I'm back from a maker of sheet-steel electrical boxes that is fitting out welding cells in several plants. They want an air-powered clamping fixture that squares up a box's loose end panel and holds it for tacking and welding. They'll take six a year. Their own fitters will look after them, so wearing units should be catalogue items.

**The work**
- The largest box is 1,200 wide, 700 long and 300 deep, of 2 mm steel, and weighs 32 kg.
- It lies on its back with the door opening up. A folded gutter stands 13 mm above the walls.
- The 4.9 kg panel slides in between the walls from the open end, flush with their ends. Nothing behind it stops it. It has a central 520 x 180 gland opening.
- The back has 12.5 mm holes, 50 mm in from sides and ends. Their pitch varies by ±0.5 mm.
- Narrower boxes will follow; resetting with spanners between batches is fine.

**The cell**
- A hoist lifts the box straight up and out.
- A positioner turns everything over after tacking. It carries 700 kg with the box, and clears 700 mm above its table with all clamps shut.
- Its M16 bolts stand in two columns 1,750 apart, six each at 280; the last two rows have another pair, 600 apart.
- Supplies are air at 0.5 MPa, 24 V with a data line, and a welding return with an M10 lug. Expect spatter.

**What they'll judge**
- Panel plane repeats within 0.5 mm.
- A 20 mm torch nozzle reaches the side and bottom seams.
- All clamps shut within 10 s.
- If a hand leaves its button or the air fails, nothing drops.

We're a small fixture shop. Six a year won't carry dies or patterns, and our router can't span a piece this wide in one set-up.

## Design

**What the box asks of the fixture**

The panel sits between the walls with nothing behind it, so it needs a face on each side. The walls must be closed on to it, and the box held down.

The worst case is upside down. The 32 kg box weighs 314 N, with its middle 350 mm behind the panel. Hold-downs 198.5 mm behind the panel must then each carry 314 × 350 / 198.5 / 2 = 277 N. A 32 mm bore gives 402 N at 0.5 MPa, which is enough without help. Two hand-tightened M10 star knobs through the far holes in the box's back are a second line of defence.

**A beam that gets out of the hoist's way**

The clamps need something above the panel, but the box leaves straight up. A fixed beam would block the hoist. A hinged frame would have to lift about 90 kg with its arms.

So a gantry rolls 660 mm along two rails, 1,600 apart. Parked with its arms open, it leaves over 50 mm to the box. The beam's underside is 362 mm above the plate, 49 above the gutter.

Each leg stands on two size 35 carriages. A hold-down pulls 100 mm behind the leg's middle, so it loads the rear carriage with 402 × 175 / 150 = 469 N. The carriages are rated at 49.5 kN; load alone would allow a smaller size.

Pushed by hand at 0.5 m/s, the gantry carries 11 to 12 J. A pair of shock absorbers at each end takes 40 J, and hardened strikers come to rest on their steel noses. At the working place a sprung plunger on each side drops into a hardened bush, so neither side can trail by more than the pin's play.

**Gripping a panel from both faces**

Hand-placed backing blocks would cost time and could be forgotten. Instead, four power clamps swing arms down: two outside the panel and two through the door opening. The inner pair shuts first and sets the plane, and two magnets in each inner plate keep the panel standing until the outer pair shuts.

The clamps are bought size 50 toggles. Standing upright, one would reach 463 + 251 = 714 mm above the plate, or 744 with the plate, which is over the limit. Lying across the beam, they keep the whole fixture to 609.

- **Shutting:** 160 N m at 323 mm gives about 495 N at the plate's mid-height, locked without air.
- **Opening:** the piston's 876 N on a 24.4 mm lever gives 21 N m at 105°. The outer arm needs about 7, and half a panel stuck to it adds 2.45 kg × 9.81 × 0.323 = 7.8 N m. At the clamp's full 135° only 10 N m is left, so I set it to 105°.

Bars and plates are aluminium to keep the arms light. The outer plates stop 38 mm short of the wall seams and 28 above the bottom seam, for the torch. Shims under the inner bars set the panel's plane.

A 25 mm swing clamp on each outer plate pulls the panel's rim down with 189 N. A 20 mm cylinder on each inner plate presses the box's back on to the table with 157 N.

**Locating the box, then closing its walls**

A round and a diamond pin enter the holes in the box's back at the welded end; the diamond one forgives the pitch error. Both are catalogue pins, each pressed into a 4 mm strap that two screws hold on the table, 1 mm under the copper's face. Pressed straight into the table, they would have to be driven out from the back, which the positioner covers, and a narrow box's pair would prop up a wide box. On a thread of its own, the diamond pin could stop at any angle; the strap's two screws prevent that. A stop block stands 1 mm clear and only leads the box on to the pins. Two guided 32 mm cylinders push the walls in with 402 N each, through bare brass pads. They don't locate the box: if one arrives first, the pins hold the box against it.

**A table the positioner can carry**

The bolt columns set a 1,900 mm wide plate, and the rails and box set 1,520 of length. A full plate 30 thick would weigh 680 kg. A bay 1,540 × 680 brings the welder to within about 100 mm of the panel and cuts the plate to about 433 kg, with the copper let into it. At 40 mm it would weigh 578 kg and put the total over 700, so it stays at 30.

A copper strip, 1,400 × 300 × 5, lies flush under the seam and takes the welding return. A 25 mm² lead joins gantry and plate, so that stray current bypasses the rail balls.

**A welded gantry, machined afterwards**

The beam is a 126 mm channel with its open side up, so it also houses the valves. The hold-downs bend it by about 0.4 mm at mid-span if the legs give no fixity. They also twist each end with 402 × 0.1 = 40 N m, so welded lids close the channel there. Gussets stiffen the corners to the 40 × 40 × 4 legs.

Welding moves everything, so the frame is stress-relieved first. Then both feet are faced and drilled in one set-up, and the beam's tips, clamp way and hole rows are cut from them. At about 1,700 wide the frame is beyond our router, so a shop with a longer mill must do this. The holes stand at 25 mm steps, which lets clamp seats and hold-downs move for narrower boxes.

**Air that stays where it is**

Six 5/3 valves serve six motion groups. Pushers, swing clamps and pressers use closed centres. Clamps and hold-downs have pilot-operated check valves at both ports, so a burst tube leaves their air shut in. That air must be bled by hand before service, face up and with the arm held.

Both ends of twelve strokes and two plungers give 26 signals. They go to a controller that stands, with the two-hand buttons, in a cabinet outside this design. An arm may swing only with both plungers in. One air hose, one data lead and the earth lead cross in a 19-link energy chain behind the right leg, from a boom to a raised trough.

**Making six a year**

Nothing needs a die or pattern.
- Most flat pieces are laser-cut, then drilled where needed; the table is flame-cut, stress-relieved and faced, in two set-ups a side.
- Seats, blocks and stops are milled from solid.
- The swing clamps' pins and the copper shoes are turned.
- Legs, beam, boom and trough are sawn from stock sections.

The gantry's frame is S235, which welds readily. The side pads, swing clamps' pins and pressers' shoes are brass or copper, which shed spatter. Cylinders, clamps, rails, valves, plungers and locating pins are bought.

**Order of assembly, and service**

1. Press the locating pins into their straps, with the diamond one's lands across its strap. Fit the copper, straps and rails to the table. The left rail goes against dowels and the right one is clocked to it.
2. Fit the rear stops, slide the carriages on from the front, fit the front stops, and bolt down the gantry with its left plunger in.
3. Clock the beam square, then tighten the right plunger's arm.
4. Add pushers and hold-downs, then the clamp pairs, built on the bench with their outer bars and plates. The inner bars go on to their arms last.
5. Pipe, wire and shim on a master box.

To change a worn locating pin, undo its strap's two screws, lift both out and press a new pin into the strap on the bench. The shims are combs that slide in once the screws are slack.

**Check against the brief**

- **Largest box, hoisted straight out:** met, with over 50 mm clear of the gantry.
- **Hole pitch ±0.5 mm:** met; the diamond pin is ordered with lands up to 4.5 mm wide, and alone allows ±0.59.
- **700 kg with the box:** met, at an estimated 530 + 32 = 562 kg.
- **700 mm high, shut:** met, at 609.
- **Bolt pattern and supplies:** met, with six M16 holes a side at 280, 2 × 875 = 1,750 apart, and two more pairs 2 × 300 = 600 apart; an 8 mm air fitting, one M12 connector for 24 V and data, and an M10 screw for the return's lug.
- **Spatter:** missed as drawn. Tips and pads shed it, but the rails and the cylinders' rods lie bare and need covers, which aren't drawn.
- **Torch nozzle of 20 mm:** to be tested. At least 28 mm are free beside the seams, but along the bottom one the table forces the nozzle to tilt.
- **Plane within 0.5 mm:** missed as drawn, and in a bowed panel's middle besides. On its pins the box has 12.5 − 12 = 0.5 mm of play along the rails, which alone uses up the limit; a sprung pusher must seat it the same way each time, before the clamps shut. The rest is to be tested. Plunger and bush have 0.14 mm of play, the plunger's guide another 0.10, and I estimate that the hold-downs shift the seam by 0.23 before everything is shut.
- **Shut within 10 s:** to be tested; the design speeds add up to about 3.5 s, one group after another.
- **Nothing drops:** missed as drawn. An arm stopped in mid-swing bounces on its trapped air, and I expect it to rest up to 13° further on, or 323 × 0.227 = 73 mm at mid-plate. Each power clamp needs a spring-applied brake, released by air, at some cost in weight.
- **Narrower boxes:** missed as drawn. Seats and brackets move and the pins lift out, but the pushers stay put, the table has pin holes for this size only, and other sizes need their own plates and pads. Each width needs its own pin, stop and knob holes, windows in the copper for the pins' straps, and spacers behind the pads.
- **Catalogue wearing units:** met for cylinders, clamps, valves, plungers and locating pins; missed for copper tips and pads, which are ours. May the buyer's fitters make tips and pads to our drawings?

One trade-off goes too far. The light plates are springy far from their bars: 10 N bends an inner plate's free end by about 1 mm. They guide the middle of a bowed panel rather than force it flat. The other errors already take 0.14 + 0.10 + 0.23 = 0.47 mm, which leaves 0.03 for bending, and that only once the box's play on its pins is taken out. So the inner and outer plates need ribs clear of the torch, and their bars must twist less, both sized against the arms' 21 N m; the plungers and bushes need a closer fit.

These design changes aren't in the model below yet:
1. Draw in the brakes and stop an arm in mid-swing; release waits for this.
2. Size the ribs and bars, pick closer plungers and bushes, draw in the box's sprung pusher and the spatter covers, and measure the plane; release waits for this too.
3. Ask the buyer about widths and spares; release waits for the widths, which set the table's holes, and the spares can follow.

design.py (build123d, millimetres) builds the pieces and their assembly, and ends with product, the parts list, where each made piece names the folder of its shop programs. Its other words: bodies: what moves as one, the first standing still; joins: how the copies of a body hold; joints: a tree, each at 0 in the pose drawn; stops: copies that meet at the end of a range; loops: pins that close a linkage; followers: pushed along until they touch; cables: drawn only; order: each copy with the way it comes from, and how far; show: about six seconds of the product at work; stands: false if it is held, hung or bolted down; mounted: what a wall, door or bench holds; yearly: how many are made in a year; spec: the ratings, loads, sizes and flows of such a product; drives: what moves each axis; tools: tool points with their payload. Part 1 of 4:

FILE: design.py
"""Pneumatic fit-up and welding fixture for sheet-steel electrical boxes.

The tooling plate is bolted to a positioner, which has turned it over about the rails' direction; it is loaded, tacked and unloaded face up.
A place is given as x along the beam, y along the rails, and h, the height from the plate's working face.
"""

import math
from functools import cache
from itertools import accumulate
from types import SimpleNamespace as Sizes

from build123d import *


SIDES = (-1, 1)  # left, right
UP, DOWN, FRONT, REAR, LEFT, RIGHT = (0, 0, 1), (0, 0, -1), (0, -1, 0), (0, 1, 0), (-1, 0, 0), (1, 0, 0)
LOW, HIGH = (Align.CENTER, Align.CENTER, Align.MIN), (Align.CENTER, Align.CENTER, Align.MAX)

# Metric screws and their holes, by thread
PITCH = {4: 0.7, 5: 0.8, 6: 1, 8: 1.25, 10: 1.5}
TAP_DRILL = {4: 3.3, 5: 4.2, 6: 5, 8: 6.8, 10: 8.5}
THREAD_DEPTH = {4: 10, 5: 13, 6: 14, 8: 17, 10: 17}
CLEARANCE = {4: 4.5, 5: 5.5, 6: 6.6, 8: 9, 10: 11, 16: 17.5}
COUNTERBORE = {4: (8, 4.5), 6: (11, 6.5), 8: (15, 8.5), 16: (26, 17)}  # across, deep
CAP_HEAD = {4: 7, 5: 8.5, 6: 10, 8: 13, 10: 16}  # ISO 4762
KEY = {4: 3, 5: 4, 6: 5, 8: 6, 10: 8}
SUNK_HEAD, SUNK = 2.24, 0.2  # ISO 10642: head over thread, and how far it lies under the face
LEAD_IN = 0.5
DOWEL_PRESS = 0.02  # a dowel's tight hole takes the undersize dowel reamer
DIAMOND = Sizes(under=0.03, land=0.25, flank=60)  # a diamond pin's head: under its size, and its lands as a share of it; it takes up 0.06 in the distance to the round dowel
SHIM_T = 2  # a pack of 0.5, 1 and 2, picked on a master box
G_EIGHTH, G_QUARTER, M5_PORT, M8_FINE, M14_FINE, M16_FINE = (9.73, 0.907), (13.16, 1.337), (5, 0.8), (8, 1), (14, 1.5), (16, 1.5)  # diameter, pitch

# Workpiece: the largest box
BOX_W, BOX_H, GAUGE, BEND_R = 1200, 300, 2, 2
BOX_L = 700
RIM, NECK, LIP = 25, 13, 10  # the gutter round the door opening
GLAND_W, GLAND_H, GLAND_R = 520, 180, 20
EARTH_HOLE, EARTH_HOLE_X, EARTH_HOLE_H = 5, 150, 273
WALL_HOLE, WALL_HOLE_INSET = 12.5, 50

# Tooling plate and what is fixed to it
PLATE_W, PLATE_T, BAY_W = 1900, 30, 1540
PLATE_FRONT, PLATE_REAR, BAY_REAR, BAY_R = -880, 640, -200, 10  # the bay lets the welder reach the seams
PLATE_BOLT_X, PLATE_BOLT_YS, MIDDLE_BOLT_X = 875, range(-820, 581, 280), 300  # M16, to the positioner; the two rear rows also have a pair under the box
COPPER_W, COPPER_T = 1400, 5
COPPER_L, COPPER_R = 300, 10  # a strip under the seam, the pins and the stop block
COPPER_Y = BAY_REAR + COPPER_L / 2
COPPER_PITCH_X, COPPER_PITCH_Y, COPPER_PLAY = 450, 250, 0.5
STOP_W, STOP_H = 30, 20
STOP_L, STOP_Y, STOP_SCREW_PITCH, STOP_DOWEL_PITCH = 80, -20, 24, 56
STOP_GAP, STOP_LEAD = 1, 3  # the block only leads the box on to the pins, which locate it
PIN_D, PIN_SHANK, PIN_SHANK_L, PIN_STANDS, PIN_CONE, PIN_LAND = 12, 10, 16, 12, 6, 4
PIN_STRAP = Sizes(long=48, wide=20, thick=4, pitch=28)  # each pin is pressed into one, which lies in a window of the copper
PIN_SEAT_H = PIN_STRAP.thick - COPPER_T
PIN_HEAD = PIN_STANDS - PIN_SEAT_H
STAR_D, STAR_H, STAR_HUB, STAR_STUD, STAR_WASHER = 50, 34, (18, 17), 30, (30, 10.5, 2.5)  # two knobs screw the box's far end down, so that it can't drop
LUG_Y = 50  # the welding return, behind the stop block
EARTH_SPOT, EARTH_BOOM_Y = (812, 400), 360  # a lead from gantry to plate takes stray welding current past the carriages

# Size 35 profile rails with flanged carriages
RAIL_X, RAIL_W, RAIL_H, RAIL_WAIST, RAIL_PITCH, RAIL_SINK = 800, 34, 29, 25, 80, 12
RAIL_GROOVE, RAIL_GROOVE_X = 1.5, 7  # two run along the rail's sole
RAIL_L, RAIL_END, RAIL_BORE, RAIL_CAP_T = 1020, 30, 14, 3.5
RAIL_Y = PLATE_FRONT + RAIL_L / 2
RAIL_YS = range(PLATE_FRONT + RAIL_END, PLATE_FRONT + RAIL_L, RAIL_PITCH)
CARRIAGE_H, CARRIAGE_GAP, CARRIAGE_W, CARRIAGE_BODY, CARRIAGE_FLANGE = 48, 7.5, 100, 68, 18
CARRIAGE_L, CARRIAGE_BLOCK, CARRIAGE_HOLES, CARRIAGE_BOSS = 112, 80, (82, 62), (10, 1.5)
CARRIAGE_PITCH = 150

# Gantry weldment
FOOT_W, FOOT_T = 100, 12
FOOT_L, FOOT_RELIEF = 250, (60, 1)  # the sole is relieved between the two carriages
FOOT_NOTCH, FOOT_NOTCH_DEEP = 24, 6.2  # 4 of room round each screw head, as the holes are milled at the rails' gauge after welding
LEG, LEG_WALL, LEG_R, LEG_L = 40, 4, 4, 302
BEAM_L, BEAM_W, BEAM_ROLLED = 1640, 126, 53
BEAM_H = BEAM_ROLLED - 2  # the flanges' tips are faced after welding, as the clamps' datum
BEAM_WALL = 9
WAY_W, WAY_L, WAY_DEEP = 114, 1030, 28  # milled between the flanges with the tips; it locates the clamp seats
LID_L, LID_T, LID_SUNK, LID_PLAY, LID_WINDOW, LID_WINDOW_XS = 285, 5, 3, 0.4, (70, 56), (600, 700)  # lids close the channel's ends against twist
ROW_PITCH, ROW_COUNT, ROW_EDGE = 25, 65, 14
GROMMET_HOLE, GROMMET_BORE, GROMMET_Y, VENT, KEY_HOLE = 22, 18, 36, 6, 8
GUSSET_W, GUSSET_H, GUSSET_LAND, GUSSET_CLIP, GUSSET_HOLE, GUSSET_HOLE_AT = 80, 100, 20, 10, 35, 30
GUSSET_T = 10
LEG_H = CARRIAGE_H + FOOT_T
WEB_H = LEG_H + LEG_L
TIP_H = WEB_H + BEAM_H
ROW_H = TIP_H - ROW_EDGE
LEG_INSIDE = RAIL_X - LEG / 2

# Ends of the travel: a hardened striker in each end of each foot runs on to a shock absorber, and comes to rest on its steel nose
PARK_Y = -660  # parked, the open arms let the box lift straight out
STRIKER = Sizes(d=10, high=8, shank=6, long=8)  # DIN 6321
STRIKER_H, STRIKER_Y = CARRIAGE_H + FOOT_T / 2, FOOT_L / 2 + STRIKER.high
ABSORBER = Sizes(long=60, stands=10, stroke=12, rod=5, bore=10, collar=8, piston=6, nut=(17, 5))
RAIL_STOP = Sizes(wide=26, heel=25, base=16, thick=18, high=38, spigot=(13.8, 10))  # on each rail's front screw
RAIL_STOP_FACE = PARK_Y - STRIKER_Y - ABSORBER.stands - RAIL_YS[0]
DATUM = Sizes(wide=34, long=92, base=20, thick=32, high=76, ramp=6, bush=19, screws=(44, 80), dowels=(16, 62))  # behind each rail, at the working place
DATUM_Y = STRIKER_Y + ABSORBER.stands

# Index plungers: the left one in its bracket, the right one on an arm behind the leg
INDEX_X, INDEX_PIN, INDEX_TRAVEL, INDEX_GAP = 917, 8, 8, 3
INDEX_BUSH = Sizes(d=15, bore=8.1, long=12, vent=9)  # DIN 179, hardened; the hole under it lets spatter out and a drift in
INDEX_ARM = Sizes(wide=30, heel=60, base=10, web=18, nose=15, screws=(72, 94))  # its heel and screws are given from the leg's middle
PLUNGER_SWITCH = (10, 7, 8)
ZED_TIP, ZED_WEB_OUT, ZED_WEB_IN, ZED_HEEL, ZED_ARM_H, ZED_ARM_T, ZED_FOOT_T, ZED_TAPER = 932, 877, 861, 832, 13, 20, 12, 20
ZED_W, ZED_NOSE_W, ZED_SCREW_PITCH, ZED_DOWEL_PITCH = 68, 28, 22, 48
INDEX_ARM_Y, INDEX_ARM_TOP = DATUM_Y + DATUM.bush, DATUM.high + ZED_ARM_H + ZED_ARM_T
KNOB_NECK, KNOB_D, KNOB_L, KNOB_RIM = 18, 26, 38, 6

# Guided cylinders: the side pushers
PUSHER = Sizes(bore=32, stroke=50, out=44, width=112, thick=48, length=112, rod=16, guide=20, guides=78, collar=24, piston=22, gap=10,
               plate=(110, 44, 12), plate_holes=(96, 30), plate_thread=8, holes=(42, 48), screw=6, first_hole=21, sink=12, port_x=35, ports=(13, 105), rear_ports=(16, 89), nose=(23, 4))
GUIDED_GROOVE, GUIDED_GROOVES, COMPACT_GROOVE, COMPACT_GROOVES = (4, 4), (-0.08, 0.13), (3.2, 3), (-0.22, 0.22)  # for switches: wide and deep, and their places as shares of the body's width
SWITCH_L = 14
PUSHER_H, PAD_L, PAD_T, PAD_R = 170, 200, 10, 6
PAD_W, MOUNT_W, MOUNT_T, MOUNT_FRONT, FITTING_HOLE, LEAD_HOLE = 80, 100, 15, -21, 17, 8
PUSHER_X = BOX_W / 2 + PAD_T + PUSHER.plate[2] + PUSHER.gap + PUSHER.out
PUSHER_Y = MOUNT_FRONT - PUSHER.thick / 2

# Compact cylinders: the hold-downs, the floor pressers, and the swing clamps
HOLD = Sizes(bore=32, stroke=75, out=65, side=45, length=108, rod=16, stands=7, collar=11, piston=12, holes=34, port=G_EIGHTH, ports=(8, 100), thread=8, nose=None)
PRESSER = Sizes(bore=20, stroke=50, out=45, side=36, length=80, rod=10, stands=5, collar=13, piston=10, holes=25.5, port=M5_PORT, ports=(9, 74), thread=5, nose=None)
SWING = Sizes(bore=25, stroke=28, out=3, side=40, length=75, rod=12, stands=20, collar=27, piston=14, holes=28, port=M5_PORT, ports=(27, 43), thread=6, nose=(23, 15))
SWING_STRAIGHT, SWING_TURN, SWING_FLATS, SWING_FLATS_L, SWING_FRONT_PORTS = 10, 90, 10, 4, (27, 63)
CAM_PIN, CAM_PIN_Z, CAM_DEEP, CAM_PLAY, SWING_STEM, SWING_HEAD = 4, -22, 2, 0.4, 8, 3
HOLD_X = BOX_W / 2
HOLD_Y, ANGLE_W, ANGLE_T, ANGLE_SEAT, ANGLE_REACH, ANGLE_BOLT_PITCH, ANGLE_ROD_HOLE = 100, 130, 12, 10, 65, 4 * ROW_PITCH, 18

# Size 50 toggle power clamps; y runs from the pivot towards the cylinder, z towards the mounting face
OUTER_X, INNER_X = 485, 413
CLAMP_W, CLAMP_FACE, CLAMP_BACK, CLAMP_AXIS = 48, 28, -81, -28
CLAMP_TOP, CLAMP_FOOT, CLAMP_ROOM, CLAMP_ROD, CLAMP_SHAFT, CLAMP_SQUARE = -50, 128, 24, 16, 25, 19
CLAMP_MOUNT, CLAMP_HOLES = 63.5, (30, 32)  # the standard front face: four M8, two 8 H7
BARREL_W, BARREL_H = 45, 95
BARREL_CAP, OVAL, CLAMP_PISTON = 18, (36, 62), 16  # the oval has the area of a 50 bore
CLAMP_PORT_PITCH, AIRWAY_Z, CARTRIDGE_D, NEEDLE_SCREW, BLEED_PIN = 24, 5, 10, 6, (2, 5)  # ports and hold-open valve are in the cylinder's base, on the mounting side
CRANK, LINK, TOGGLE_PIN, ROLLER, LINK_T, OPENING = 26, 28, 10, 16, 10, 135  # the link stands square to the rod when shut
SET_OPENING = 105  # where the adjusters are set: the inner arm's weight takes 6.7 N m, and the swing torque falls from 21 here to 10 at the end
CLAMP_STROKE = CRANK * (1 - math.cos(math.radians(OPENING))) + math.sqrt(LINK**2 - (CLAMP_AXIS + CRANK * math.sin(math.radians(OPENING))) ** 2)
CASSETTE_H, SOCKET_X, SOCKET_Z, POST_D = 22, 16, -94, 13
CASSETTE_L, SOCKET_L, PLUG_L = 50, 10, 30
ARM_L, ARM_W, ARM_OFFSET, ARM_FORK, ARM_CHEEK, ARM_BRIDGE, ARM_FLARE = 147, 18, 34, 50, 10, (83, 98), 48
ARM_NEAR, ARM_FAR, ARM_HUB = 15, 43, 24
ARM_DOWELS, ARM_SCREWS = (9, 39), (24, 54)  # from the tip: 6 H7 and 9

# Clamp seats
SEAT_X, SEAT_W, SEAT_T, SEAT_BOLT_PITCH, CLAMP_PLATE_T, SEAT_CORNER = 437.5, 140, 10, 3 * ROW_PITCH, 12, 17.5
SEAT_L, TAB_T, TAB_H, TAB_PLAY, SEAT_SLOT = 136, 10, 26, 0.1, (22, 54, 8)
DOWEL_SLOT = (10, 8.05)  # long and wide; it clocks the clamp plate on its seat
LINE_WINDOW, LINE_WINDOW_Y = (22, 24, 5), 34  # each clamp's own lines come up under its head
PAIR_X = (OUTER_X + INNER_X) / 2
MOUNT_H = TIP_H + SEAT_T + CLAMP_PLATE_T
PIVOT_H = MOUNT_H + CLAMP_FACE
ARM_TIP_H = PIVOT_H - ARM_L
BAR_Y, ARM_GRIP = CLAMP_MOUNT + ARM_FAR + SHIM_T, ARM_FAR - ARM_NEAR + SHIM_T
FACE = PIVOT_H - CLAMP_BACK + CASSETTE_H + POST_D  # z of the working face

# Bars and pressure plates on the arms
OUTER_BAR_X, INNER_BAR_X, BAR_W, BAR_START, BAR_END = OUTER_X - ARM_OFFSET, INNER_X + ARM_OFFSET, 18, 200, 379
BAR_T, BAR_SCREW_H, BAR_SCREW_PITCH, BAR_DOWEL_DEEP = 25, 224, 28, 16
SHANK_T, CRANK_DEEP, CRANK_HEEL, CRANK_KNEE, CRANK_R = 36, 32, 47, (300, 260), 12  # the inner bar
FRAME_T = 10
OUTER_FRAME = Sizes(x=(40, 560), h=(30, 250), thick=FRAME_T, corner=6, windows=((70, 410), (490, 530)), rim=30, notch=None)
INNER_FRAME = Sizes(x=(37, 470), h=(50, 250), thick=8, corner=6, windows=((67, 222), (252, 330)), rim=30, notch=(110, 84))  # its outer half
WINDOW_R = 10
PANEL_Y = FRAME_T - BAR_Y
BACKING_Y = PANEL_Y + GAUGE + INNER_FRAME.thick
MAGNET_D, MAGNET_T, MAGNET_PLAY, MAGNET_XS, MAGNET_H = 20, 5, 0.1, (300, 400), 235  # they hold the loose panel up, well away from seams and switches

# Swing clamps on the outer plates
SWING_X, SWING_H, BLOCK_W = OUTER_BAR_X + (BAR_W + SWING.side) / 2 + 0.5, 230, {-1: 50, 1: 40}
SWING_REACH, SWING_BITE, BLOCK_FLANGE, BLOCK_WEB, BLOCK_SCREWS = 60, 7, 12, 16, ((473, 212), (488, 238))
SWING_ARM_W, SWING_ARM_T, SWING_PIN_D = 16, 14, 10
SWING_Y = PANEL_Y + SWING_BITE - SWING_REACH
SWING_ARM_H = SWING_H + SWING.length + SWING.stands + SWING.out - SWING_FLATS_L
SWING_SHIM = (12, 6.1, 1)  # picked so that the pin meets the panel with 3 of stroke in hand
SWING_PIN_L = SWING_ARM_H - SWING_SHIM[2] - BOX_H

# Floor pressers on the inner plates
PRESSER_X, PRESSER_BLOCK, PRESSER_SCREW_PITCH, SHOE_D, SHOE_T = 395, (60, 40, 20), 44, 30, 12
PRESSER_Y = BACKING_Y + PRESSER_BLOCK[1] / 2
PRESSER_H = GAUGE + SHOE_T + PRESSER.out + PRESSER.stands

# Air and signal
TERMINAL, TERMINAL_SCREWS, VALVE, STATIONS, LANE_PITCH, OUTLET_DEEP = (430, 84, 20), (104, 60), (90, 10, 19), 6, 10.5, 15
LAST_SOCKET, SOCKET_STEP, AIR_PORT_Y, AIR_PORT_XS = (193, -22), (-18, 8), -32, (-75, 75, 100)  # on its top: two slanting rows of sockets, the inlet, two exhausts
TERMINAL_SOCKET, PLUG_AXIS, PLUG_REACH = 8, 10, 13
BUS_NODE, BUS_X = (30, 14, 38), 155  # at the terminal's rear edge; its M12 pins point along the channel, so that the plug stays under the tips
HOLD_LINE_XS = [HOLD_X + k * ROW_PITCH for k in (-3, 3, 4)]  # a lead and two tubes leave by the hole row
FLOOR_H = WEB_H + BEAM_WALL
ROWS_H = (FLOOR_H + 5.5, FLOOR_H + 14.5)  # each valve's outlet that opens, and the one that shuts
POST_W, POST_T, POST_SCREW_PITCH, POST_AIR_H, POST_SIGNAL_H = 34, 16, 18, 95, 60
RELIEF = Sizes(size=(40, 16, 10), ways=((8, -13), (5, 13)), nip=0.5)  # each line's diameter and place
CLIP = Sizes(size=(26, 10, 7), ways=((4, -6), (2.5, 5), (4, 9.5)), nip=0.3)
CLIP_H, LINE_PITCH = 310, 4.5
FITTING = {4: Sizes(thread=M5_PORT, long=4, hexagon=10, body=9.8, high=16.7, key=2.5),
           6: Sizes(thread=G_EIGHTH, long=6, hexagon=13, body=11.8, high=19, key=4, axis=14, reach=21),
           8: Sizes(thread=G_QUARTER, long=7, hexagon=16, body=13.8, high=21, key=5, axis=14, reach=24)}  # push-in, by tube
CHECK_VALVE = Sizes(d=18, high=40, tube=4, sockets=9, knob=(8, 8), bleed=(5, 3))  # on the hold-downs' ports

# Energy chain behind the right leg, from a boom on the gantry to a trough on the plate
CHAIN = Sizes(pitch=33, bend=30, wide=33, high=23, way=(25, 17), cheek=1.9, pin=6, play=0.2, web=3, bar=8)
CHAIN_END = Sizes(long=58, floor=6, screws=(23, 43), comb=6)
CHAIN_Y, CHAIN_SPARE, CHAIN_LANES = 300, 4, {8: -8, 9: 1.5, 5: 9.5}  # its first pin, the links that never bend, and each line's place by its diameter
TROUGH, TROUGH_H, STANDOFF_HEXAGON, STANDOFF_STUD = Sizes(wide=40, high=20, wall=2), 140, 10, 12
TONGUE, TONGUE_L, BOOM_W, BOOM_T, BOOM_START, BOOM_SCREW_YS, RELIEF_YS = 20, 110, 40, 10, 60, (85, 115), (150, 320)
CHAIN_LYING = -PARK_Y // (2 * CHAIN.pitch)
CHAIN_LINKS = CHAIN_LYING + 180 // CHAIN.bend - 1 + CHAIN_SPARE
CHAIN_H = TROUGH_H + TROUGH.wall + CHAIN.high / 2


def chain_slopes(lying=CHAIN_LYING):
    """Each link's angle, while so many lie in the trough."""
    return [min(max((k + 1 - lying) * CHAIN.bend, 0), 180) for k in range(CHAIN_LINKS)]


CHAIN_PINS = list(accumulate((Vector(0, CHAIN.pitch).rotate(Axis.X, slope) for slope in chain_slopes()), initial=Vector(RAIL_X, CHAIN_Y, CHAIN_H)))
BOOM_TOP = CHAIN_PINS[-1].Z - CHAIN.high / 2


# ---------------------------------------------------------------- features

def on(normal, points):
    """Places on a face that looks along normal."""
    return Locations(*[Plane(tuple(p), z_dir=normal).location for p in points])


def grid(across, along, z=0, x=0, y=0):
    return [(x + i * across / 2, y + j * along / 2, z) for i in SIDES for j in SIDES]


def drilled(d, depth):
    Cylinder(d / 2, depth, align=HIGH, mode=Mode.SUBTRACT)


def reamed(d, depth):
    drilled(d, depth)
    Cone(d / 2, d / 2 + LEAD_IN, LEAD_IN, align=HIGH, mode=Mode.SUBTRACT)


def tapped(m, through=None):
    drilled(m, through or THREAD_DEPTH[m])
    if not through:
        drilled(TAP_DRILL[m], THREAD_DEPTH[m] + 3 * PITCH[m])


def counterbored(m, through):
    drilled(CLEARANCE[m], through)
    drilled(*COUNTERBORE[m])


def countersunk(m, through):
    drilled(CLEARANCE[m], through)
    mouth = SUNK_HEAD * m / 2 + SUNK
    Cone(CLEARANCE[m] / 2, mouth, mouth - CLEARANCE[m] / 2, align=HIGH, mode=Mode.SUBTRACT)


def bush_seat():
    """The bush is pressed in flush; the reamer needs room under it."""
    reamed(INDEX_BUSH.d - DOWEL_PRESS, INDEX_BUSH.long + LEAD_IN)


def prism_face(across_flats, z=0):
    return Face(Wire.make_polygon([Vector(across_flats / math.sqrt(3), 0, z).rotate(Axis.Z, 60 * k) for k in range(6)]))


def airway(start, end, d=3):
    with on(Vector(start) - Vector(end), [start]):
        drilled(d, (Vector(start) - Vector(end)).length)


def handed(part, side):
    """The right-hand piece, or its mirror image."""
    with BuildPart() as piece:
        add(part if side > 0 else mirror(part, Plane.YZ, mode=Mode.PRIVATE))
    return piece.part


# ---------------------------------------------------------------- tooling plate; z = 0 is its working face

PIN_SPOTS = [(s * (BOX_W / 2 - WALL_HOLE_INSET), PANEL_Y + WALL_HOLE_INSET) for s in SIDES]  # in the box's wall holes at the end that is welded
STAR_SPOTS = [(x, PANEL_Y + BOX_L - WALL_HOLE_INSET) for x, _ in PIN_SPOTS]
COPPER_SPOTS = [(i * COPPER_PITCH_X, COPPER_Y + j * COPPER_PITCH_Y) for i in (-1.5, -0.5, 0.5, 1.5) for j in (-0.5, 0.5)]
STOP_X = -(BOX_W + STOP_W) / 2 - STOP_GAP
LUG_SPOT = (STOP_X, LUG_Y)
STOP_SCREW_SPOTS = [(STOP_X, STOP_Y + s * STOP_SCREW_PITCH / 2) for s in SIDES]
STOP_DOWEL_SPOTS = [(STOP_X, STOP_Y + s * STOP_DOWEL_PITCH / 2) for s in SIDES]
PLATE_BOLTS = [(s * x, y, 0) for s in SIDES for x, ys in ((PLATE_BOLT_X, PLATE_BOLT_YS), (MIDDLE_BOLT_X, PLATE_BOLT_YS[-2:])) for y in ys]
RAIL_HOLES = [(s * RAIL_X, y, 0) for s in SIDES for y in RAIL_YS]
RAIL_DOWEL_SPOTS = [(-RAIL_X - (RAIL_W + 8) / 2, y) for y in RAIL_YS[::3]]  # the left rail is pushed against these
INDEX_SPOTS = [(-INDEX_X, y) for y in (PARK_Y, 0)]
DATUM_SCREW_SPOTS, DATUM_DOWEL_SPOTS = ([(s * RAIL_X, DATUM_Y + y) for s in SIDES for y in ys] for ys in (DATUM.screws, DATUM.dowels))
STANDOFF_SPOTS = [(RAIL_X, CHAIN_Y - y) for y in CHAIN_END.screws]
POST_HOLES = [(RAIL_X + s * POST_SCREW_PITCH / 2, PLATE_REAR, PLATE_T / 2) for s in SIDES]
DOWEL_DEEP = 13
PIN_HOLE_DEEP = PIN_SHANK_L - PIN_STRAP.thick + 2
PIN_SCREW_SPOTS = [(x + s * PIN_STRAP.pitch / 2, y) for x, y in PIN_SPOTS for s in SIDES]


def level(spots, z):
    return [(x, y, z) for x, y in spots]


def plate_outline():
    with BuildSketch() as outline:
        with Locations((0, PLATE_FRONT)):
            Rectangle(PLATE_W, PLATE_REAR - PLATE_FRONT, align=(Align.CENTER, Align.MIN))
        with Locations((0, PLATE_FRONT)):
            RectangleRounded(BAY_W, 2 * (BAY_REAR - PLATE_FRONT), BAY_R, mode=Mode.SUBTRACT)
    return outline.sketch


def copper_shape(play=0.0):
    with BuildSketch() as shape:
        with Locations((0, BAY_REAR)):
            Rectangle(COPPER_W + 2 * play, COPPER_L + play, align=(Align.CENTER, Align.MIN))
        fillet(shape.vertices().group_by(Axis.Y)[-1], COPPER_R + play)
    return shape.sketch


def make_tooling_plate():
    with BuildPart() as plate:
        extrude(plate_outline(), amount=PLATE_T)
        extrude(copper_shape(COPPER_PLAY), amount=COPPER_T, mode=Mode.SUBTRACT)
        with on(DOWN, PLATE_BOLTS):
            counterbored(16, PLATE_T)
        with on(DOWN, RAIL_HOLES + level([EARTH_SPOT, *DATUM_SCREW_SPOTS], 0) + level(STOP_SCREW_SPOTS, COPPER_T)):
            tapped(8)
        with on(DOWN, level(INDEX_SPOTS, 0)):
            bush_seat()
            drilled(INDEX_BUSH.vent, PLATE_T)
        with on(DOWN, level(COPPER_SPOTS + PIN_SCREW_SPOTS, COPPER_T)):
            tapped(5)
        with on(DOWN, level(RAIL_DOWEL_SPOTS + DATUM_DOWEL_SPOTS, 0) + level(STOP_DOWEL_SPOTS, COPPER_T)):
            reamed(8 - DOWEL_PRESS, DOWEL_DEEP)
        with on(DOWN, level(PIN_SPOTS, COPPER_T)):
            reamed(PIN_SHANK + RUNNING, PIN_HOLE_DEEP)  # the pin lifts out with its strap
        with on(DOWN, level(STAR_SPOTS, 0)):
            tapped(10, PLATE_T)
        with on(DOWN, level([LUG_SPOT], COPPER_T)):
            tapped(10)
        with on(DOWN, level(STANDOFF_SPOTS, 0)):
            tapped(6)
        with on(REAR, POST_HOLES):
            tapped(6)
    return plate.part


def copper_outline():
    with BuildSketch() as outline:
        add(copper_shape())
        with Locations(*PIN_SPOTS):
            SlotOverall(PIN_STRAP.long + 2 * COPPER_PLAY, PIN_STRAP.wide + 2 * COPPER_PLAY, mode=Mode.SUBTRACT)
        with Locations(*STOP_SCREW_SPOTS, *STOP_DOWEL_SPOTS):
            Circle(CLEARANCE[8] / 2, mode=Mode.SUBTRACT)
        with Locations(LUG_SPOT):
            Circle(CLEARANCE[10] / 2, mode=Mode.SUBTRACT)
    return outline.sketch


def make_copper_plate():
    with BuildPart() as plate:
        extrude(copper_outline(), amount=COPPER_T)
        with on(DOWN, level(COPPER_SPOTS, 0)):
            countersunk(5, COPPER_T)
    return plate.part


STOP_SCREWS = [(0, s * STOP_SCREW_PITCH / 2, STOP_H) for s in SIDES]
STOP_DOWELS = [(0, s * STOP_DOWEL_PITCH / 2, 0) for s in SIDES]


def make_stop_block():
    with BuildPart() as block:
        Box(STOP_W, STOP_L, STOP_H, align=LOW)
        chamfer(block.edges().filter_by(Axis.Y).group_by(Axis.Z)[-1].sort_by(Axis.X)[0], STOP_LEAD)
        with on(UP, STOP_SCREWS):
            counterbored(8, STOP_H)
        with on(DOWN, STOP_DOWELS):
            reamed(8, STOP_H)
    return block.part


PIN_STRAP_SCREWS = [(s * PIN_STRAP.pitch / 2, 0, PIN_STRAP.thick) for s in SIDES]


def pin_strap_outline():
    with BuildSketch() as outline:
        SlotOverall(PIN_STRAP.long, PIN_STRAP.wide)
    return outline.sketch


def make_pin_strap():
    """Its two screws hold the pin down, and keep the diamond one from turning."""
    with BuildPart() as strap:
        extrude(pin_strap_outline(), amount=PIN_STRAP.thick)
        with on(UP, PIN_STRAP_SCREWS):
            countersunk(5, PIN_STRAP.thick)
        with on(UP, [(0, 0, PIN_STRAP.thick)]):
            reamed(PIN_SHANK - DOWEL_PRESS, PIN_STRAP.thick)
    return strap.part


RAIL_STOP_NOSE = (0, RAIL_STOP_FACE, STRIKER_H - RAIL_H)


def make_rail_stop():
    """z = 0 lies on the rail; the spigot, in the rail's counterbore, takes the blow off the screw."""
    c = RAIL_STOP
    with BuildPart() as stop:
        with Locations((0, RAIL_STOP_FACE)):
            Box(c.wide, RAIL_STOP_FACE + c.heel, c.base, align=(Align.CENTER, Align.MAX, Align.MIN))
            Box(c.wide, c.thick, c.high, align=(Align.CENTER, Align.MAX, Align.MIN))
        Cylinder(c.spigot[0] / 2, c.spigot[1], align=HIGH)
        chamfer(stop.edges().sort_by(Axis.Z)[0], LEAD_IN)
        with on(UP, [(0, 0, c.base)]):
            counterbored(8, c.base + c.spigot[1])
        with on(REAR, [RAIL_STOP_NOSE]):
            drilled(M14_FINE[0], c.thick)  # M14 x 1.5
    return stop.part


DATUM_SCREWS, DATUM_DOWELS = [(0, y, DATUM.base) for y in DATUM.screws], [(0, y, 0) for y in DATUM.dowels]
DATUM_NOSE, DATUM_BUSH = (0, 0, STRIKER_H), (0, DATUM.bush, DATUM.high)


def make_datum_stop():
    """One stop serves left and right; the right one takes an index bush, and its ramp lifts a pin that was let down early."""
    c = DATUM
    with BuildPart() as stop:
        Box(c.wide, c.long, c.base, align=(Align.CENTER, Align.MIN, Align.MIN))
        Box(c.wide, c.thick, c.high, align=(Align.CENTER, Align.MIN, Align.MIN))
        chamfer(stop.edges().group_by(Axis.Z)[-1].sort_by(Axis.Y)[0], c.ramp)
        with on(UP, DATUM_SCREWS):
            counterbored(8, c.base)
        with on(DOWN, DATUM_DOWELS):
            reamed(8, DOWEL_DEEP)
        with on(UP, [DATUM_BUSH]):
            bush_seat()
        with on(FRONT, [DATUM_NOSE]):
            drilled(M14_FINE[0], c.thick)  # M14 x 1.5
    return stop.part


POST_SCREWS = [(s * POST_SCREW_PITCH / 2, -PLATE_T / 2, POST_T) for s in SIDES]
POST_TAPS = [(s * POST_SCREW_PITCH / 2, TROUGH_H, POST_T / 2) for s in SIDES]


def make_supply_post():
    """Stands on the plate's rear edge, and carries the chain's trough; y is the height."""
    with BuildPart() as post:
        with Locations((0, (TROUGH_H - PLATE_T) / 2)):
            Box(POST_W, TROUGH_H + PLATE_T, POST_T, align=LOW)
        with on(UP, POST_SCREWS):
            counterbored(6, POST_T)
        with on(UP, [(0, POST_AIR_H, POST_T)]):
            drilled(G_QUARTER[0], POST_T)  # G1/4
        with on(UP, [(0, POST_SIGNAL_H, POST_T)]):
            drilled(M16_FINE[0], POST_T)  # M16 x 1.5
        with on(REAR, POST_TAPS):
            tapped(5)
    return post.part


TROUGH_ENDS = (CHAIN_Y - CHAIN_END.long, PLATE_REAR + POST_T)
TROUGH_HOLES = {6: [(y, 0, TROUGH.wall) for _, y in STANDOFF_SPOTS], 5: [(PLATE_REAR + z, x, TROUGH.wall) for x, _, z in POST_TAPS]}


def make_chain_trough():
    """x runs along the rails."""
    with BuildPart() as trough:
        with BuildSketch(Plane.YZ.offset(TROUGH_ENDS[0])):
            Rectangle(TROUGH.wide, TROUGH.high, align=(Align.CENTER, Align.MIN))
            with Locations((0, TROUGH.wall)):
                Rectangle(TROUGH.wide - 2 * TROUGH.wall, TROUGH.high, align=(Align.CENTER, Align.MIN), mode=Mode.SUBTRACT)
        extrude(amount=TROUGH_ENDS[1] - TROUGH_ENDS[0])
        for m, holes in TROUGH_HOLES.items():
            with on(UP, holes):
                drilled(CLEARANCE[m], TROUGH.wall)
    return trough.part


# ---------------------------------------------------------------- gantry

FOOT_SCREWS = [p for s in SIDES for p in grid(*CARRIAGE_HOLES, FOOT_T - FOOT_NOTCH_DEEP, y=s * CARRIAGE_PITCH / 2)]
FOOT_HOLDS, FOOT_TAPS = ([(way * CARRIAGE_HOLES[0] / 2, s * ZED_SCREW_PITCH / 2, FOOT_T) for s in SIDES] for way in SIDES)  # to hold the foot while its sole is faced, and for the plunger's bracket
FOOT_ARM_TAPS = [(0, -y, FOOT_T) for y in INDEX_ARM.screws]
FOOT_STRIKERS = {s: (0, s * FOOT_L / 2, STRIKER_H - CARRIAGE_H) for s in SIDES}
FOOT_DOWELS = [(CARRIAGE_HOLES[0] / 2, s * ZED_DOWEL_PITCH / 2, FOOT_T) for s in SIDES]


def make_transition_plate():
    with BuildPart() as plate:
        Box(FOOT_W, FOOT_L, FOOT_T, align=LOW)
        Box(FOOT_W, *FOOT_RELIEF, align=LOW, mode=Mode.SUBTRACT)
        with BuildSketch(Plane.XY.offset(FOOT_T)):  # the screw heads lie in open notches
            with Locations(*[(x + math.copysign(FOOT_NOTCH, x), y) for x, y, _ in FOOT_SCREWS]):
                SlotCenterToCenter(2 * FOOT_NOTCH, FOOT_NOTCH)
        extrude(amount=-FOOT_NOTCH_DEEP, mode=Mode.SUBTRACT)
        with on(UP, FOOT_SCREWS):
            drilled(CLEARANCE[10], FOOT_T)
        with on(UP, FOOT_HOLDS + FOOT_TAPS):
            tapped(6, FOOT_T)
        with on(UP, FOOT_ARM_TAPS):
            tapped(8, FOOT_T)
        with on(UP, FOOT_DOWELS):
            reamed(6 - DOWEL_PRESS, FOOT_T)
        for s, hole in FOOT_STRIKERS.items():
            with on((0, s, 0), [hole]):
                reamed(STRIKER.shank - DOWEL_PRESS, DOWEL_DEEP)
    return plate.part


def make_leg():
    with BuildPart() as leg:
        with BuildSketch():
            RectangleRounded(LEG, LEG, LEG_R)
            Rectangle(LEG - 2 * LEG_WALL, LEG - 2 * LEG_WALL, mode=Mode.SUBTRACT)
        extrude(amount=LEG_L)
    return leg.part


BOOM_SCREWS = [(y, 0, 0) for y in BOOM_SCREW_YS]
BOOM_TAPS = {m: [(y, 0, BOOM_T) for y in ys] for m, ys in ((4, RELIEF_YS), (8, [EARTH_BOOM_Y]), (6, [round(CHAIN_PINS[-1].Y) - y for y in CHAIN_END.screws]))}
CHAIN_CLEAR = (CHAIN.pitch - CHAIN.web) / 2  # from a pin to the nearest solid part of its link
BOOM_END = round(CHAIN_PINS[-1].Y) - CHAIN_CLEAR


def make_chain_tongue():
    """x runs along the rails from the leg's middle; the boom lies on z = 0, on bare metal."""
    with BuildPart() as tongue:
        with Locations((LEG / 2, 0)):
            Box(TONGUE_L, TONGUE, TONGUE, align=(Align.MIN, Align.CENTER, Align.MAX))
        with on(UP, BOOM_SCREWS):
            tapped(8, TONGUE)
    return tongue.part


def make_chain_boom():
    """It reaches back to the chain's loop, which keeps the chain short enough to hold its shape when the fixture is turned over."""
    with BuildPart() as boom:
        with Locations((BOOM_START, 0)):
            Box(BOOM_END - BOOM_START, BOOM_W, BOOM_T, align=(Align.MIN, Align.CENTER, Align.MIN))
        with on(DOWN, BOOM_SCREWS):
            drilled(CLEARANCE[8], BOOM_T)
        for m, holes in BOOM_TAPS.items():
            with on(UP, holes):
                tapped(m, BOOM_T)
    return boom.part


def saddle(c):
    """Its ways are open towards its seat, so it goes on over lines that have their plugs, and nips each one."""
    with BuildPart() as clamp:
        Box(*c.size, align=LOW)
        for d, x in c.ways:
            with Locations((x, 0)):
                Box(d, c.size[1], d - c.nip, align=LOW, mode=Mode.SUBTRACT)
        with on(DOWN, [(0, 0, 0)]):
            drilled(CLEARANCE[4], c.size[2])
    return clamp.part


def make_relief_clamp():
    return saddle(RELIEF)


ROW_XS = [(k - ROW_COUNT // 2) * ROW_PITCH for k in range(ROW_COUNT)]
ROW_TAPS = [(x, BEAM_W / 2, BEAM_H - ROW_EDGE) for x in ROW_XS if abs(abs(x) - HOLD_X) <= ANGLE_BOLT_PITCH / 2]  # for the hold-downs' steps under the lids, where no nut has room
ROW_HOLES = {s: [p for x in ROW_XS for p in [(x, s * BEAM_W / 2, BEAM_H - ROW_EDGE)] if p not in ROW_TAPS] for s in SIDES}
GROMMET_HOLES = [(s * RAIL_X, GROMMET_Y, 0) for s in SIDES]
VENT_HOLES = [(s * RAIL_X, 0, 0) for s in SIDES]
KEY_HOLES = [p for s in SIDES for x in (OUTER_X, INNER_X) for p in grid(*CLAMP_HOLES, x=s * x)]  # a key reaches the clamps' screws through these
LEDGE, WAY_R = BEAM_H - LID_SUNK - LID_T, 5


def way_outline():
    with BuildSketch(Plane.XY.offset(BEAM_H)) as outline:
        RectangleRounded(WAY_L, WAY_W, WAY_R)
    return outline.sketch


def make_beam():
    with BuildPart() as beam:
        with BuildSketch(Plane.YZ):
            Rectangle(BEAM_W, BEAM_H, align=(Align.CENTER, Align.MIN))
            for floor, width in ((BEAM_WALL, BEAM_W - 2 * BEAM_WALL), (LEDGE, WAY_W)):
                with Locations((0, floor)):
                    Rectangle(width, BEAM_H, align=(Align.CENTER, Align.MIN), mode=Mode.SUBTRACT)
        extrude(amount=BEAM_L / 2, both=True)
        extrude(way_outline(), amount=-WAY_DEEP, mode=Mode.SUBTRACT)
        for s in SIDES:
            with on((0, s, 0), ROW_HOLES[s]):
                drilled(CLEARANCE[8], BEAM_WALL)
        with on(REAR, ROW_TAPS):
            tapped(8, BEAM_WALL)
        for holes, d in ((GROMMET_HOLES, GROMMET_HOLE), (VENT_HOLES, VENT), (KEY_HOLES, KEY_HOLE)):
            with on(DOWN, holes):
                drilled(d, BEAM_WALL)
        with on(DOWN, grid(*TERMINAL_SCREWS)):
            tapped(5, BEAM_WALL)
    return beam.part


def lid_outline():
    """x = 0 is the beam's end; the lines are drawn in through the windows."""
    with BuildSketch() as outline:
        Rectangle(LID_L, WAY_W - LID_PLAY, align=(Align.MAX, Align.CENTER))
        with Locations(*[(x - BEAM_L / 2, 0) for x in LID_WINDOW_XS]):
            SlotOverall(*LID_WINDOW, mode=Mode.SUBTRACT)
    return outline.sketch


def make_beam_lid():
    with BuildPart() as lid:
        extrude(lid_outline(), amount=LID_T)
    return lid.part


def gusset_outline():
    with BuildSketch() as outline:
        Polygon((GUSSET_CLIP, 0), (GUSSET_W, 0), (GUSSET_W, GUSSET_LAND), (GUSSET_LAND, GUSSET_H), (0, GUSSET_H), (0, GUSSET_CLIP), align=None)
        with Locations((GUSSET_HOLE_AT, GUSSET_HOLE_AT)):
            Circle(GUSSET_HOLE / 2, mode=Mode.SUBTRACT)
    return outline.sketch


def make_gusset():
    with BuildPart() as gusset:
        extrude(gusset_outline(), amount=GUSSET_T)
    return gusset.part


def piston_top(c):
    return -(c.collar + c.stroke - c.out)


def switch_heads(c):
    """Level with the piston where it works, and where it is drawn back; the swing clamp pulls, the others push."""
    return sorted([piston_top(c) - c.piston / 2, -c.collar - c.piston / 2 - (0 if c is SWING else c.stroke)])


def lead_exit(c):
    return switch_heads(c)[1] + SWITCH_L / 2 - 2


MOUNT_SHIFT = LEG_INSIDE - PUSHER_X
MOUNT_TAPS = grid(*PUSHER.holes, MOUNT_T, y=MOUNT_SHIFT - PUSHER.first_hole - PUSHER.holes[1] / 2)
MOUNT_WINDOWS = [(-PUSHER.port_x, MOUNT_SHIFT - z, MOUNT_T) for z in PUSHER.rear_ports]
MOUNT_LEAD = (round(-GUIDED_GROOVES[0] * PUSHER.width), MOUNT_SHIFT + lead_exit(PUSHER), MOUNT_T)


def make_pusher_plate():
    """Its edge y = 0 is welded to the leg."""
    with BuildPart() as plate:
        Box(MOUNT_W, MOUNT_W, MOUNT_T, align=(Align.CENTER, Align.MIN, Align.MIN))
        with on(UP, MOUNT_TAPS):
            tapped(6, MOUNT_T)
        with on(UP, MOUNT_WINDOWS):
            drilled(FITTING_HOLE, MOUNT_T)
        with on(UP, [MOUNT_LEAD]):
            drilled(LEAD_HOLE, MOUNT_T)
    return plate.part


ZED_TOP = LEG_H + ZED_FOOT_T
ZED_SCREWS = [(RAIL_X + x - INDEX_X, y, ZED_TOP) for x, y, _ in FOOT_TAPS]
ZED_DOWELS = [(RAIL_X + x - INDEX_X, y, LEG_H) for x, y, _ in FOOT_DOWELS]


def zed_profile():
    """x from the plunger's axis, and the height."""
    tip, out, inside, heel = (x - INDEX_X for x in (ZED_TIP, ZED_WEB_OUT, ZED_WEB_IN, ZED_HEEL))
    with BuildSketch() as profile:
        Polygon((inside, ZED_ARM_H), (tip, ZED_ARM_H), (tip, ZED_ARM_H + ZED_ARM_T), (out, ZED_ARM_H + ZED_ARM_T), (out, ZED_TOP), (heel, ZED_TOP), (heel, LEG_H), (inside, LEG_H), align=None)
    return profile.sketch


def zed_plan():
    tip, heel = ZED_TIP - INDEX_X, ZED_HEEL - INDEX_X
    with BuildSketch() as plan:
        Polygon((heel, -ZED_W / 2), (tip - ZED_TAPER, -ZED_W / 2), (tip, -ZED_NOSE_W / 2), (tip, ZED_NOSE_W / 2), (tip - ZED_TAPER, ZED_W / 2), (heel, ZED_W / 2), align=None)
    return plan.sketch


def make_plunger_bracket():
    with BuildPart() as bracket:
        with BuildSketch(Plane.XZ):
            add(zed_profile())
        extrude(amount=ZED_W / 2, both=True)
        extrude(zed_plan(), amount=ZED_TOP, mode=Mode.INTERSECT)
        with on(UP, [(0, 0, ZED_ARM_H + ZED_ARM_T)]):
            drilled(M16_FINE[0], ZED_ARM_T)  # M16 x 1.5
        with on(UP, ZED_SCREWS):
            counterbored(6, ZED_FOOT_T)
        with on(DOWN, ZED_DOWELS):
            reamed(6, ZED_FOOT_T)
    return bracket.part


INDEX_ARM_SCREWS = [(y, 0, LEG_H + INDEX_ARM.base) for y in INDEX_ARM.screws]
INDEX_ARM_SEAT = (INDEX_ARM_Y, 0, INDEX_ARM_TOP)

def make_index_arm():
    """x runs along the rails from the leg's middle, z is the height. It floats on its screws until the gantry is square and the pin is in its bush."""
    c, end, under = INDEX_ARM, FOOT_L / 2, INDEX_ARM_TOP - ZED_ARM_T
    with BuildPart() as arm:
        with BuildSketch(Plane.XZ):
            Polygon((c.heel, LEG_H), (end, LEG_H), (end, under), (INDEX_ARM_Y + c.nose, under), (INDEX_ARM_Y + c.nose, INDEX_ARM_TOP),
                    (end - c.web, INDEX_ARM_TOP), (end - c.web, LEG_H + c.base), (c.heel, LEG_H + c.base), align=None)
        extrude(amount=c.wide / 2, both=True)
        with on(UP, [INDEX_ARM_SEAT]):
            drilled(M16_FINE[0], ZED_ARM_T)  # M16 x 1.5
        with on(UP, INDEX_ARM_SCREWS):
            drilled(CLEARANCE[8], c.base)
    return arm.part


PAD_SCREWS = grid(*PUSHER.plate_holes, PAD_T)


def pad_outline():
    with BuildSketch() as outline:
        RectangleRounded(PAD_L, PAD_W, PAD_R)
    return outline.sketch


def make_side_pad():
    with BuildPart() as pad:
        extrude(pad_outline(), amount=PAD_T)
        with on(UP, PAD_SCREWS):
            countersunk(PUSHER.plate_thread, PAD_T)
    return pad.part


ANGLE_AXIS = HOLD_Y - BEAM_W / 2
ANGLE_SCREWS = grid(HOLD.holes, HOLD.holes, y=ANGLE_AXIS)
ANGLE_BOLTS = [(s * ANGLE_BOLT_PITCH / 2, 0, BEAM_H - ROW_EDGE) for s in SIDES]


def make_hold_down_bracket():
    """The cylinder's seat is milled right into the corner, where the rolled angle has its root."""
    with BuildPart() as bracket:
        with BuildSketch(Plane.YZ):
            Polygon((0, 0), (ANGLE_REACH, 0), (ANGLE_REACH, ANGLE_SEAT), (ANGLE_T, ANGLE_SEAT), (ANGLE_T, BEAM_H), (0, BEAM_H), align=None)
        extrude(amount=ANGLE_W / 2, both=True)
        with on(DOWN, ANGLE_SCREWS):
            counterbored(6, ANGLE_SEAT)
        with on(DOWN, [(0, ANGLE_AXIS, 0)]):
            drilled(ANGLE_ROD_HOLE, ANGLE_SEAT)
        with on(FRONT, ANGLE_BOLTS):
            drilled(CLEARANCE[8], ANGLE_T)
    return bracket.part


# ---------------------------------------------------------------- clamp seats; +x is outboard

SEAT_CLAMPS = (OUTER_X - SEAT_X, INNER_X - SEAT_X)
SEAT_SCREW_SPOTS = [p[:2] for x in SEAT_CLAMPS for p in grid(*CLAMP_HOLES, x=x)]
SEAT_DOWEL_SPOTS = [(x + s * CLAMP_HOLES[0] / 2, 0) for x in SEAT_CLAMPS for s in SIDES]
SEAT_SLOT_SPOT, *SEAT_FREE_SPOTS, SEAT_PILOT_SPOT = sorted(SEAT_DOWEL_SPOTS)
TAB_Y = (WAY_W - TAB_PLAY) / 2
TAB_HOLES = {s: [(k * SEAT_BOLT_PITCH / 2, s * TAB_Y, -ROW_EDGE) for k in SIDES] for s in SIDES}


def seat_outline():
    w, l, ear = SEAT_W / 2, SEAT_L / 2, BEAM_W / 2
    with BuildSketch() as outline:
        Polygon((w, -ear), (w, ear), (w - SEAT_CORNER, l), (SEAT_CORNER - w, l), (-w, ear), (-w, -ear), (SEAT_CORNER - w, -l), (w - SEAT_CORNER, -l), align=None)
    return outline.sketch


def seat_slot():
    """The arms' tubes and leads pass here, between the two clamps."""
    with BuildSketch() as slot:
        with Locations((PAIR_X - SEAT_X, 0)):
            RectangleRounded(*SEAT_SLOT)
    return slot.sketch


def seat_windows():
    """Each clamp uses the one under its head; one seat serves left and right."""
    with BuildSketch() as windows:
        with Locations(*[(x, s * LINE_WINDOW_Y) for x in SEAT_CLAMPS for s in SIDES]):
            RectangleRounded(*LINE_WINDOW)
    return windows.sketch


def clamp_plate_outline():
    """A notch leads each clamp's lines out under its head."""
    wide, long, r = LINE_WINDOW
    with BuildSketch() as outline:
        Rectangle(SEAT_W, SEAT_L)
        with Locations(*[(x, way * (LINE_WINDOW_Y - long / 2 + SEAT_L / 2)) for x, way in zip(SEAT_CLAMPS, (1, -1))]):
            RectangleRounded(wide, SEAT_L, r, mode=Mode.SUBTRACT)
    return outline.sketch


def dowel_slot():
    """It lies along the row of dowels."""
    with BuildSketch() as slot:
        with Locations(SEAT_SLOT_SPOT):
            SlotOverall(*DOWEL_SLOT)
    return slot.sketch


def clamp_pattern(thick):
    extrude(seat_slot(), amount=thick, mode=Mode.SUBTRACT)
    with on(UP, level(SEAT_SCREW_SPOTS, thick)):
        drilled(CLEARANCE[8], thick)


def make_clamp_seat():
    """Of the clamp plate's four dowels, the outboard one goes into a reamed hole, the inboard one into a slot, and the two between stand free."""
    with BuildPart() as seat:
        extrude(seat_outline(), amount=SEAT_T)
        with Locations(*[(0, s * (TAB_Y - TAB_T / 2)) for s in SIDES]):
            Box(SEAT_W, TAB_T, TAB_H, align=HIGH)
        chamfer(seat.edges().filter_by(Axis.X).group_by(Axis.Z)[0], 2 * LEAD_IN)
        extrude(seat_windows(), amount=SEAT_T, mode=Mode.SUBTRACT)
        clamp_pattern(SEAT_T)
        extrude(dowel_slot(), amount=SEAT_T, mode=Mode.SUBTRACT)
        chamfer(seat.faces().sort_by(Axis.Z)[-1].inner_wires().sort_by_distance((*SEAT_SLOT_SPOT, SEAT_T))[0].edges(), LEAD_IN)
        with on(UP, level([SEAT_PILOT_SPOT], SEAT_T)):
            reamed(8, SEAT_T)
        with on(UP, level(SEAT_FREE_SPOTS, SEAT_T)):
            drilled(CLEARANCE[8], SEAT_T)
        for s in SIDES:
            with on((0, s, 0), TAB_HOLES[s]):
                tapped(8, TAB_T)
    return seat.part


def make_clamp_plate():
    """The right one is the left one turned over, so its dowel holes have a lead-in on both faces."""
    with BuildPart() as plate:
        extrude(clamp_plate_outline(), amount=CLAMP_PLATE_T)
        clamp_pattern(CLAMP_PLATE_T)
        for normal, z in ((UP, CLAMP_PLATE_T), (DOWN, 0)):
            with on(normal, level(SEAT_DOWEL_SPOTS, z)):
                reamed(8 - DOWEL_PRESS, CLAMP_PLATE_T)
    return plate.part


# ---------------------------------------------------------------- bars; y = 0 lies on the shim, +y away from the clamp arm, z is the height

BAR_DOWELS = [(0, 0, ARM_TIP_H + k) for k in ARM_DOWELS]
BAR_BOLTS = [(0, 0, ARM_TIP_H + k) for k in ARM_SCREWS]
BAR_SCREW_HS = [BAR_SCREW_H + s * BAR_SCREW_PITCH / 2 for s in SIDES]
OUTER_CLIP, INNER_CLIP, CRANK_CLIP = (BAR_W / 2, BAR_T / 2, CLIP_H), (BAR_W / 2, SHANK_T / 2, CLIP_H), (BAR_W / 2, -60, 260)
CRANK_FOOT = BACKING_Y - BAR_Y
CRANK_END = INNER_FRAME.h[1]


def make_outer_bar():
    with BuildPart() as bar:
        with Locations((0, 0, BAR_START)):
            Box(BAR_W, BAR_T, BAR_END - BAR_START, align=(Align.CENTER, Align.MIN, Align.MIN))
        with on(FRONT, BAR_DOWELS):
            reamed(6 - DOWEL_PRESS, BAR_T)
        with on(FRONT, BAR_BOLTS):
            tapped(8, BAR_T)
        with on(FRONT, [(0, 0, h) for h in BAR_SCREW_HS]):
            tapped(8)
        with on(FRONT, [(0, 0, BAR_SCREW_H)]):
            reamed(6 - DOWEL_PRESS, DOWEL_DEEP)
        with on(RIGHT, [OUTER_CLIP]):
            tapped(4, BAR_W)
    return bar.part


def inner_bar_profile():
    """It slants past the beam to the back of the end panel"""
    heel = CRANK_FOOT + CRANK_HEEL
    under = [(CRANK_FOOT + BAR_T, BAR_START), (heel, CRANK_END - CRANK_DEEP), (SHANK_T, CRANK_KNEE[1])]
    over = [(0, CRANK_KNEE[0]), (heel, CRANK_END)]
    with BuildSketch() as profile:
        Polygon((CRANK_FOOT, BAR_START), *under, (SHANK_T, BAR_END), (0, BAR_END), *over, (CRANK_FOOT, CRANK_END), align=None)
        fillet([v for v in profile.vertices() if any(math.dist((v.X, v.Y), p) < 0.01 for p in under + over)], CRANK_R)
    return profile.sketch


def make_inner_bar():
    with BuildPart() as bar:
        with BuildSketch(Plane.YZ):
            add(inner_bar_profile())
        extrude(amount=BAR_W / 2, both=True)
        with on(FRONT, BAR_DOWELS):
            reamed(6 - DOWEL_PRESS, BAR_DOWEL_DEEP)
        with on(FRONT, BAR_BOLTS):
            drilled(CLEARANCE[8], SHANK_T)
        with on(FRONT, [(0, CRANK_FOOT, h) for h in BAR_SCREW_HS]):
            tapped(8)
        with on(FRONT, [(0, CRANK_FOOT, BAR_SCREW_H)]):
            reamed(6 - DOWEL_PRESS, DOWEL_DEEP)
        with on(RIGHT, [INNER_CLIP, CRANK_CLIP]):  # right through, so that one bar serves left and right
            tapped(4, BAR_W)
    return bar.part


def bar_shim_outline():
    """A comb, which slides in from the side once the screws are slack."""
    with BuildSketch() as outline:
        Rectangle(BAR_W, BAR_END - ARM_TIP_H, align=(Align.CENTER, Align.MIN))
        for m, places in ((6, ARM_DOWELS), (8, ARM_SCREWS)):
            with Locations(*[(BAR_W / 2, k) for k in places]):
                SlotCenterToCenter(BAR_W, CLEARANCE[m], mode=Mode.SUBTRACT)
    return outline.sketch


def make_bar_shim():
    """A toggle shuts to a fixed place: the inner shims set the panel's plane, the outer ones 0 to 0.5 of preload."""
    with BuildPart() as shim:
        extrude(bar_shim_outline(), amount=SHIM_T)
    return shim.part


def make_hose_clip():
    return saddle(CLIP)


# ---------------------------------------------------------------- pressure plates; y is the height

OUTER_SCREW_SPOTS = [(OUTER_BAR_X, h) for h in BAR_SCREW_HS]
INNER_SCREW_SPOTS = [(INNER_BAR_X, h) for h in BAR_SCREW_HS]
MAGNET_SPOTS = [(x, MAGNET_H) for x in MAGNET_XS]
PRESSER_BLOCK_H = PRESSER_H + PRESSER.length
PRESSER_SPOTS = [(PRESSER_X + s * PRESSER_SCREW_PITCH / 2, PRESSER_BLOCK_H + PRESSER_BLOCK[2] / 2) for s in SIDES]


def frame_outline(frame):
    (x0, x1), (h0, h1) = frame.x, frame.h
    with BuildSketch() as outline:
        with Locations(((x0 + x1) / 2, (h0 + h1) / 2)):
            Rectangle(x1 - x0, h1 - h0)
        if frame.notch:  # it takes weight off the arm's far end
            with Locations((x1, h0)):
                Rectangle(*frame.notch, align=(Align.MAX, Align.MIN), mode=Mode.SUBTRACT)
        chamfer(outline.vertices(), frame.corner)
        for start, end in frame.windows:
            with Locations(((start + end) / 2, (h0 + h1) / 2)):
                RectangleRounded(end - start, h1 - h0 - 2 * frame.rim, WINDOW_R, mode=Mode.SUBTRACT)
    return outline.sketch


def outer_plate(side):
    """z = 0 presses on the end panel."""
    with BuildPart() as plate:
        extrude(frame_outline(OUTER_FRAME), amount=FRAME_T)
        with on(DOWN, level(OUTER_SCREW_SPOTS, 0)):
            countersunk(8, FRAME_T)
        with on(DOWN, level(BLOCK_SCREWS, 0)):
            countersunk(6, FRAME_T)
        with on(DOWN, [(OUTER_BAR_X, BAR_SCREW_H, 0)]):
            reamed(6, FRAME_T)
    return handed(plate.part, side)


def inner_plate(side):
    """z = 0 backs the end panel."""
    thick = INNER_FRAME.thick
    with BuildPart() as plate:
        extrude(frame_outline(INNER_FRAME), amount=thick)
        with on(DOWN, level(INNER_SCREW_SPOTS, 0)):
            countersunk(8, thick)
        with on(DOWN, level(PRESSER_SPOTS, 0)):
            countersunk(6, thick)
        with on(DOWN, [(INNER_BAR_X, BAR_SCREW_H, 0)]):
            reamed(6, thick)
        with on(DOWN, level(MAGNET_SPOTS, 0)):
            drilled(MAGNET_D + MAGNET_PLAY, MAGNET_T + MAGNET_PLAY)
    return handed(plate.part, side)


OUTER_HAND, INNER_HAND = {-1: 1, 1: -1}, {-1: -1, 1: 1}  # which way x runs on the plate of each side


def make_left_outer_plate():
    return outer_plate(OUTER_HAND[-1])


def make_right_outer_plate():
    return outer_plate(OUTER_HAND[1])


def make_left_inner_plate():
    return inner_plate(INNER_HAND[-1])


def make_right_inner_plate():
    return inner_plate(INNER_HAND[1])


BLOCK_X, BLOCK_AXIS = SWING_X - SWING.side / 2, -BAR_Y - SWING_Y
BLOCK_DEEP = BLOCK_AXIS + SWING.side / 2
BLOCK_TAPS = [(SWING_X + s * SWING.holes / 2, SWING_H, BLOCK_AXIS + s * SWING.holes / 2) for s in SIDES]


def block_outline(side):
    """It keeps clear of the plate's small window."""
    (start, end), (h0, h1) = OUTER_FRAME.windows[1], OUTER_FRAME.h
    with BuildSketch() as outline:
        with Locations((BLOCK_X, BAR_START)):
            Rectangle(BLOCK_W[side], h1 - BAR_START, align=(Align.MIN, Align.MIN))
        with Locations(((start + end) / 2, (h0 + h1) / 2)):
            RectangleRounded(end - start, h1 - h0 - 2 * OUTER_FRAME.rim, WINDOW_R, mode=Mode.SUBTRACT)
    return outline.sketch
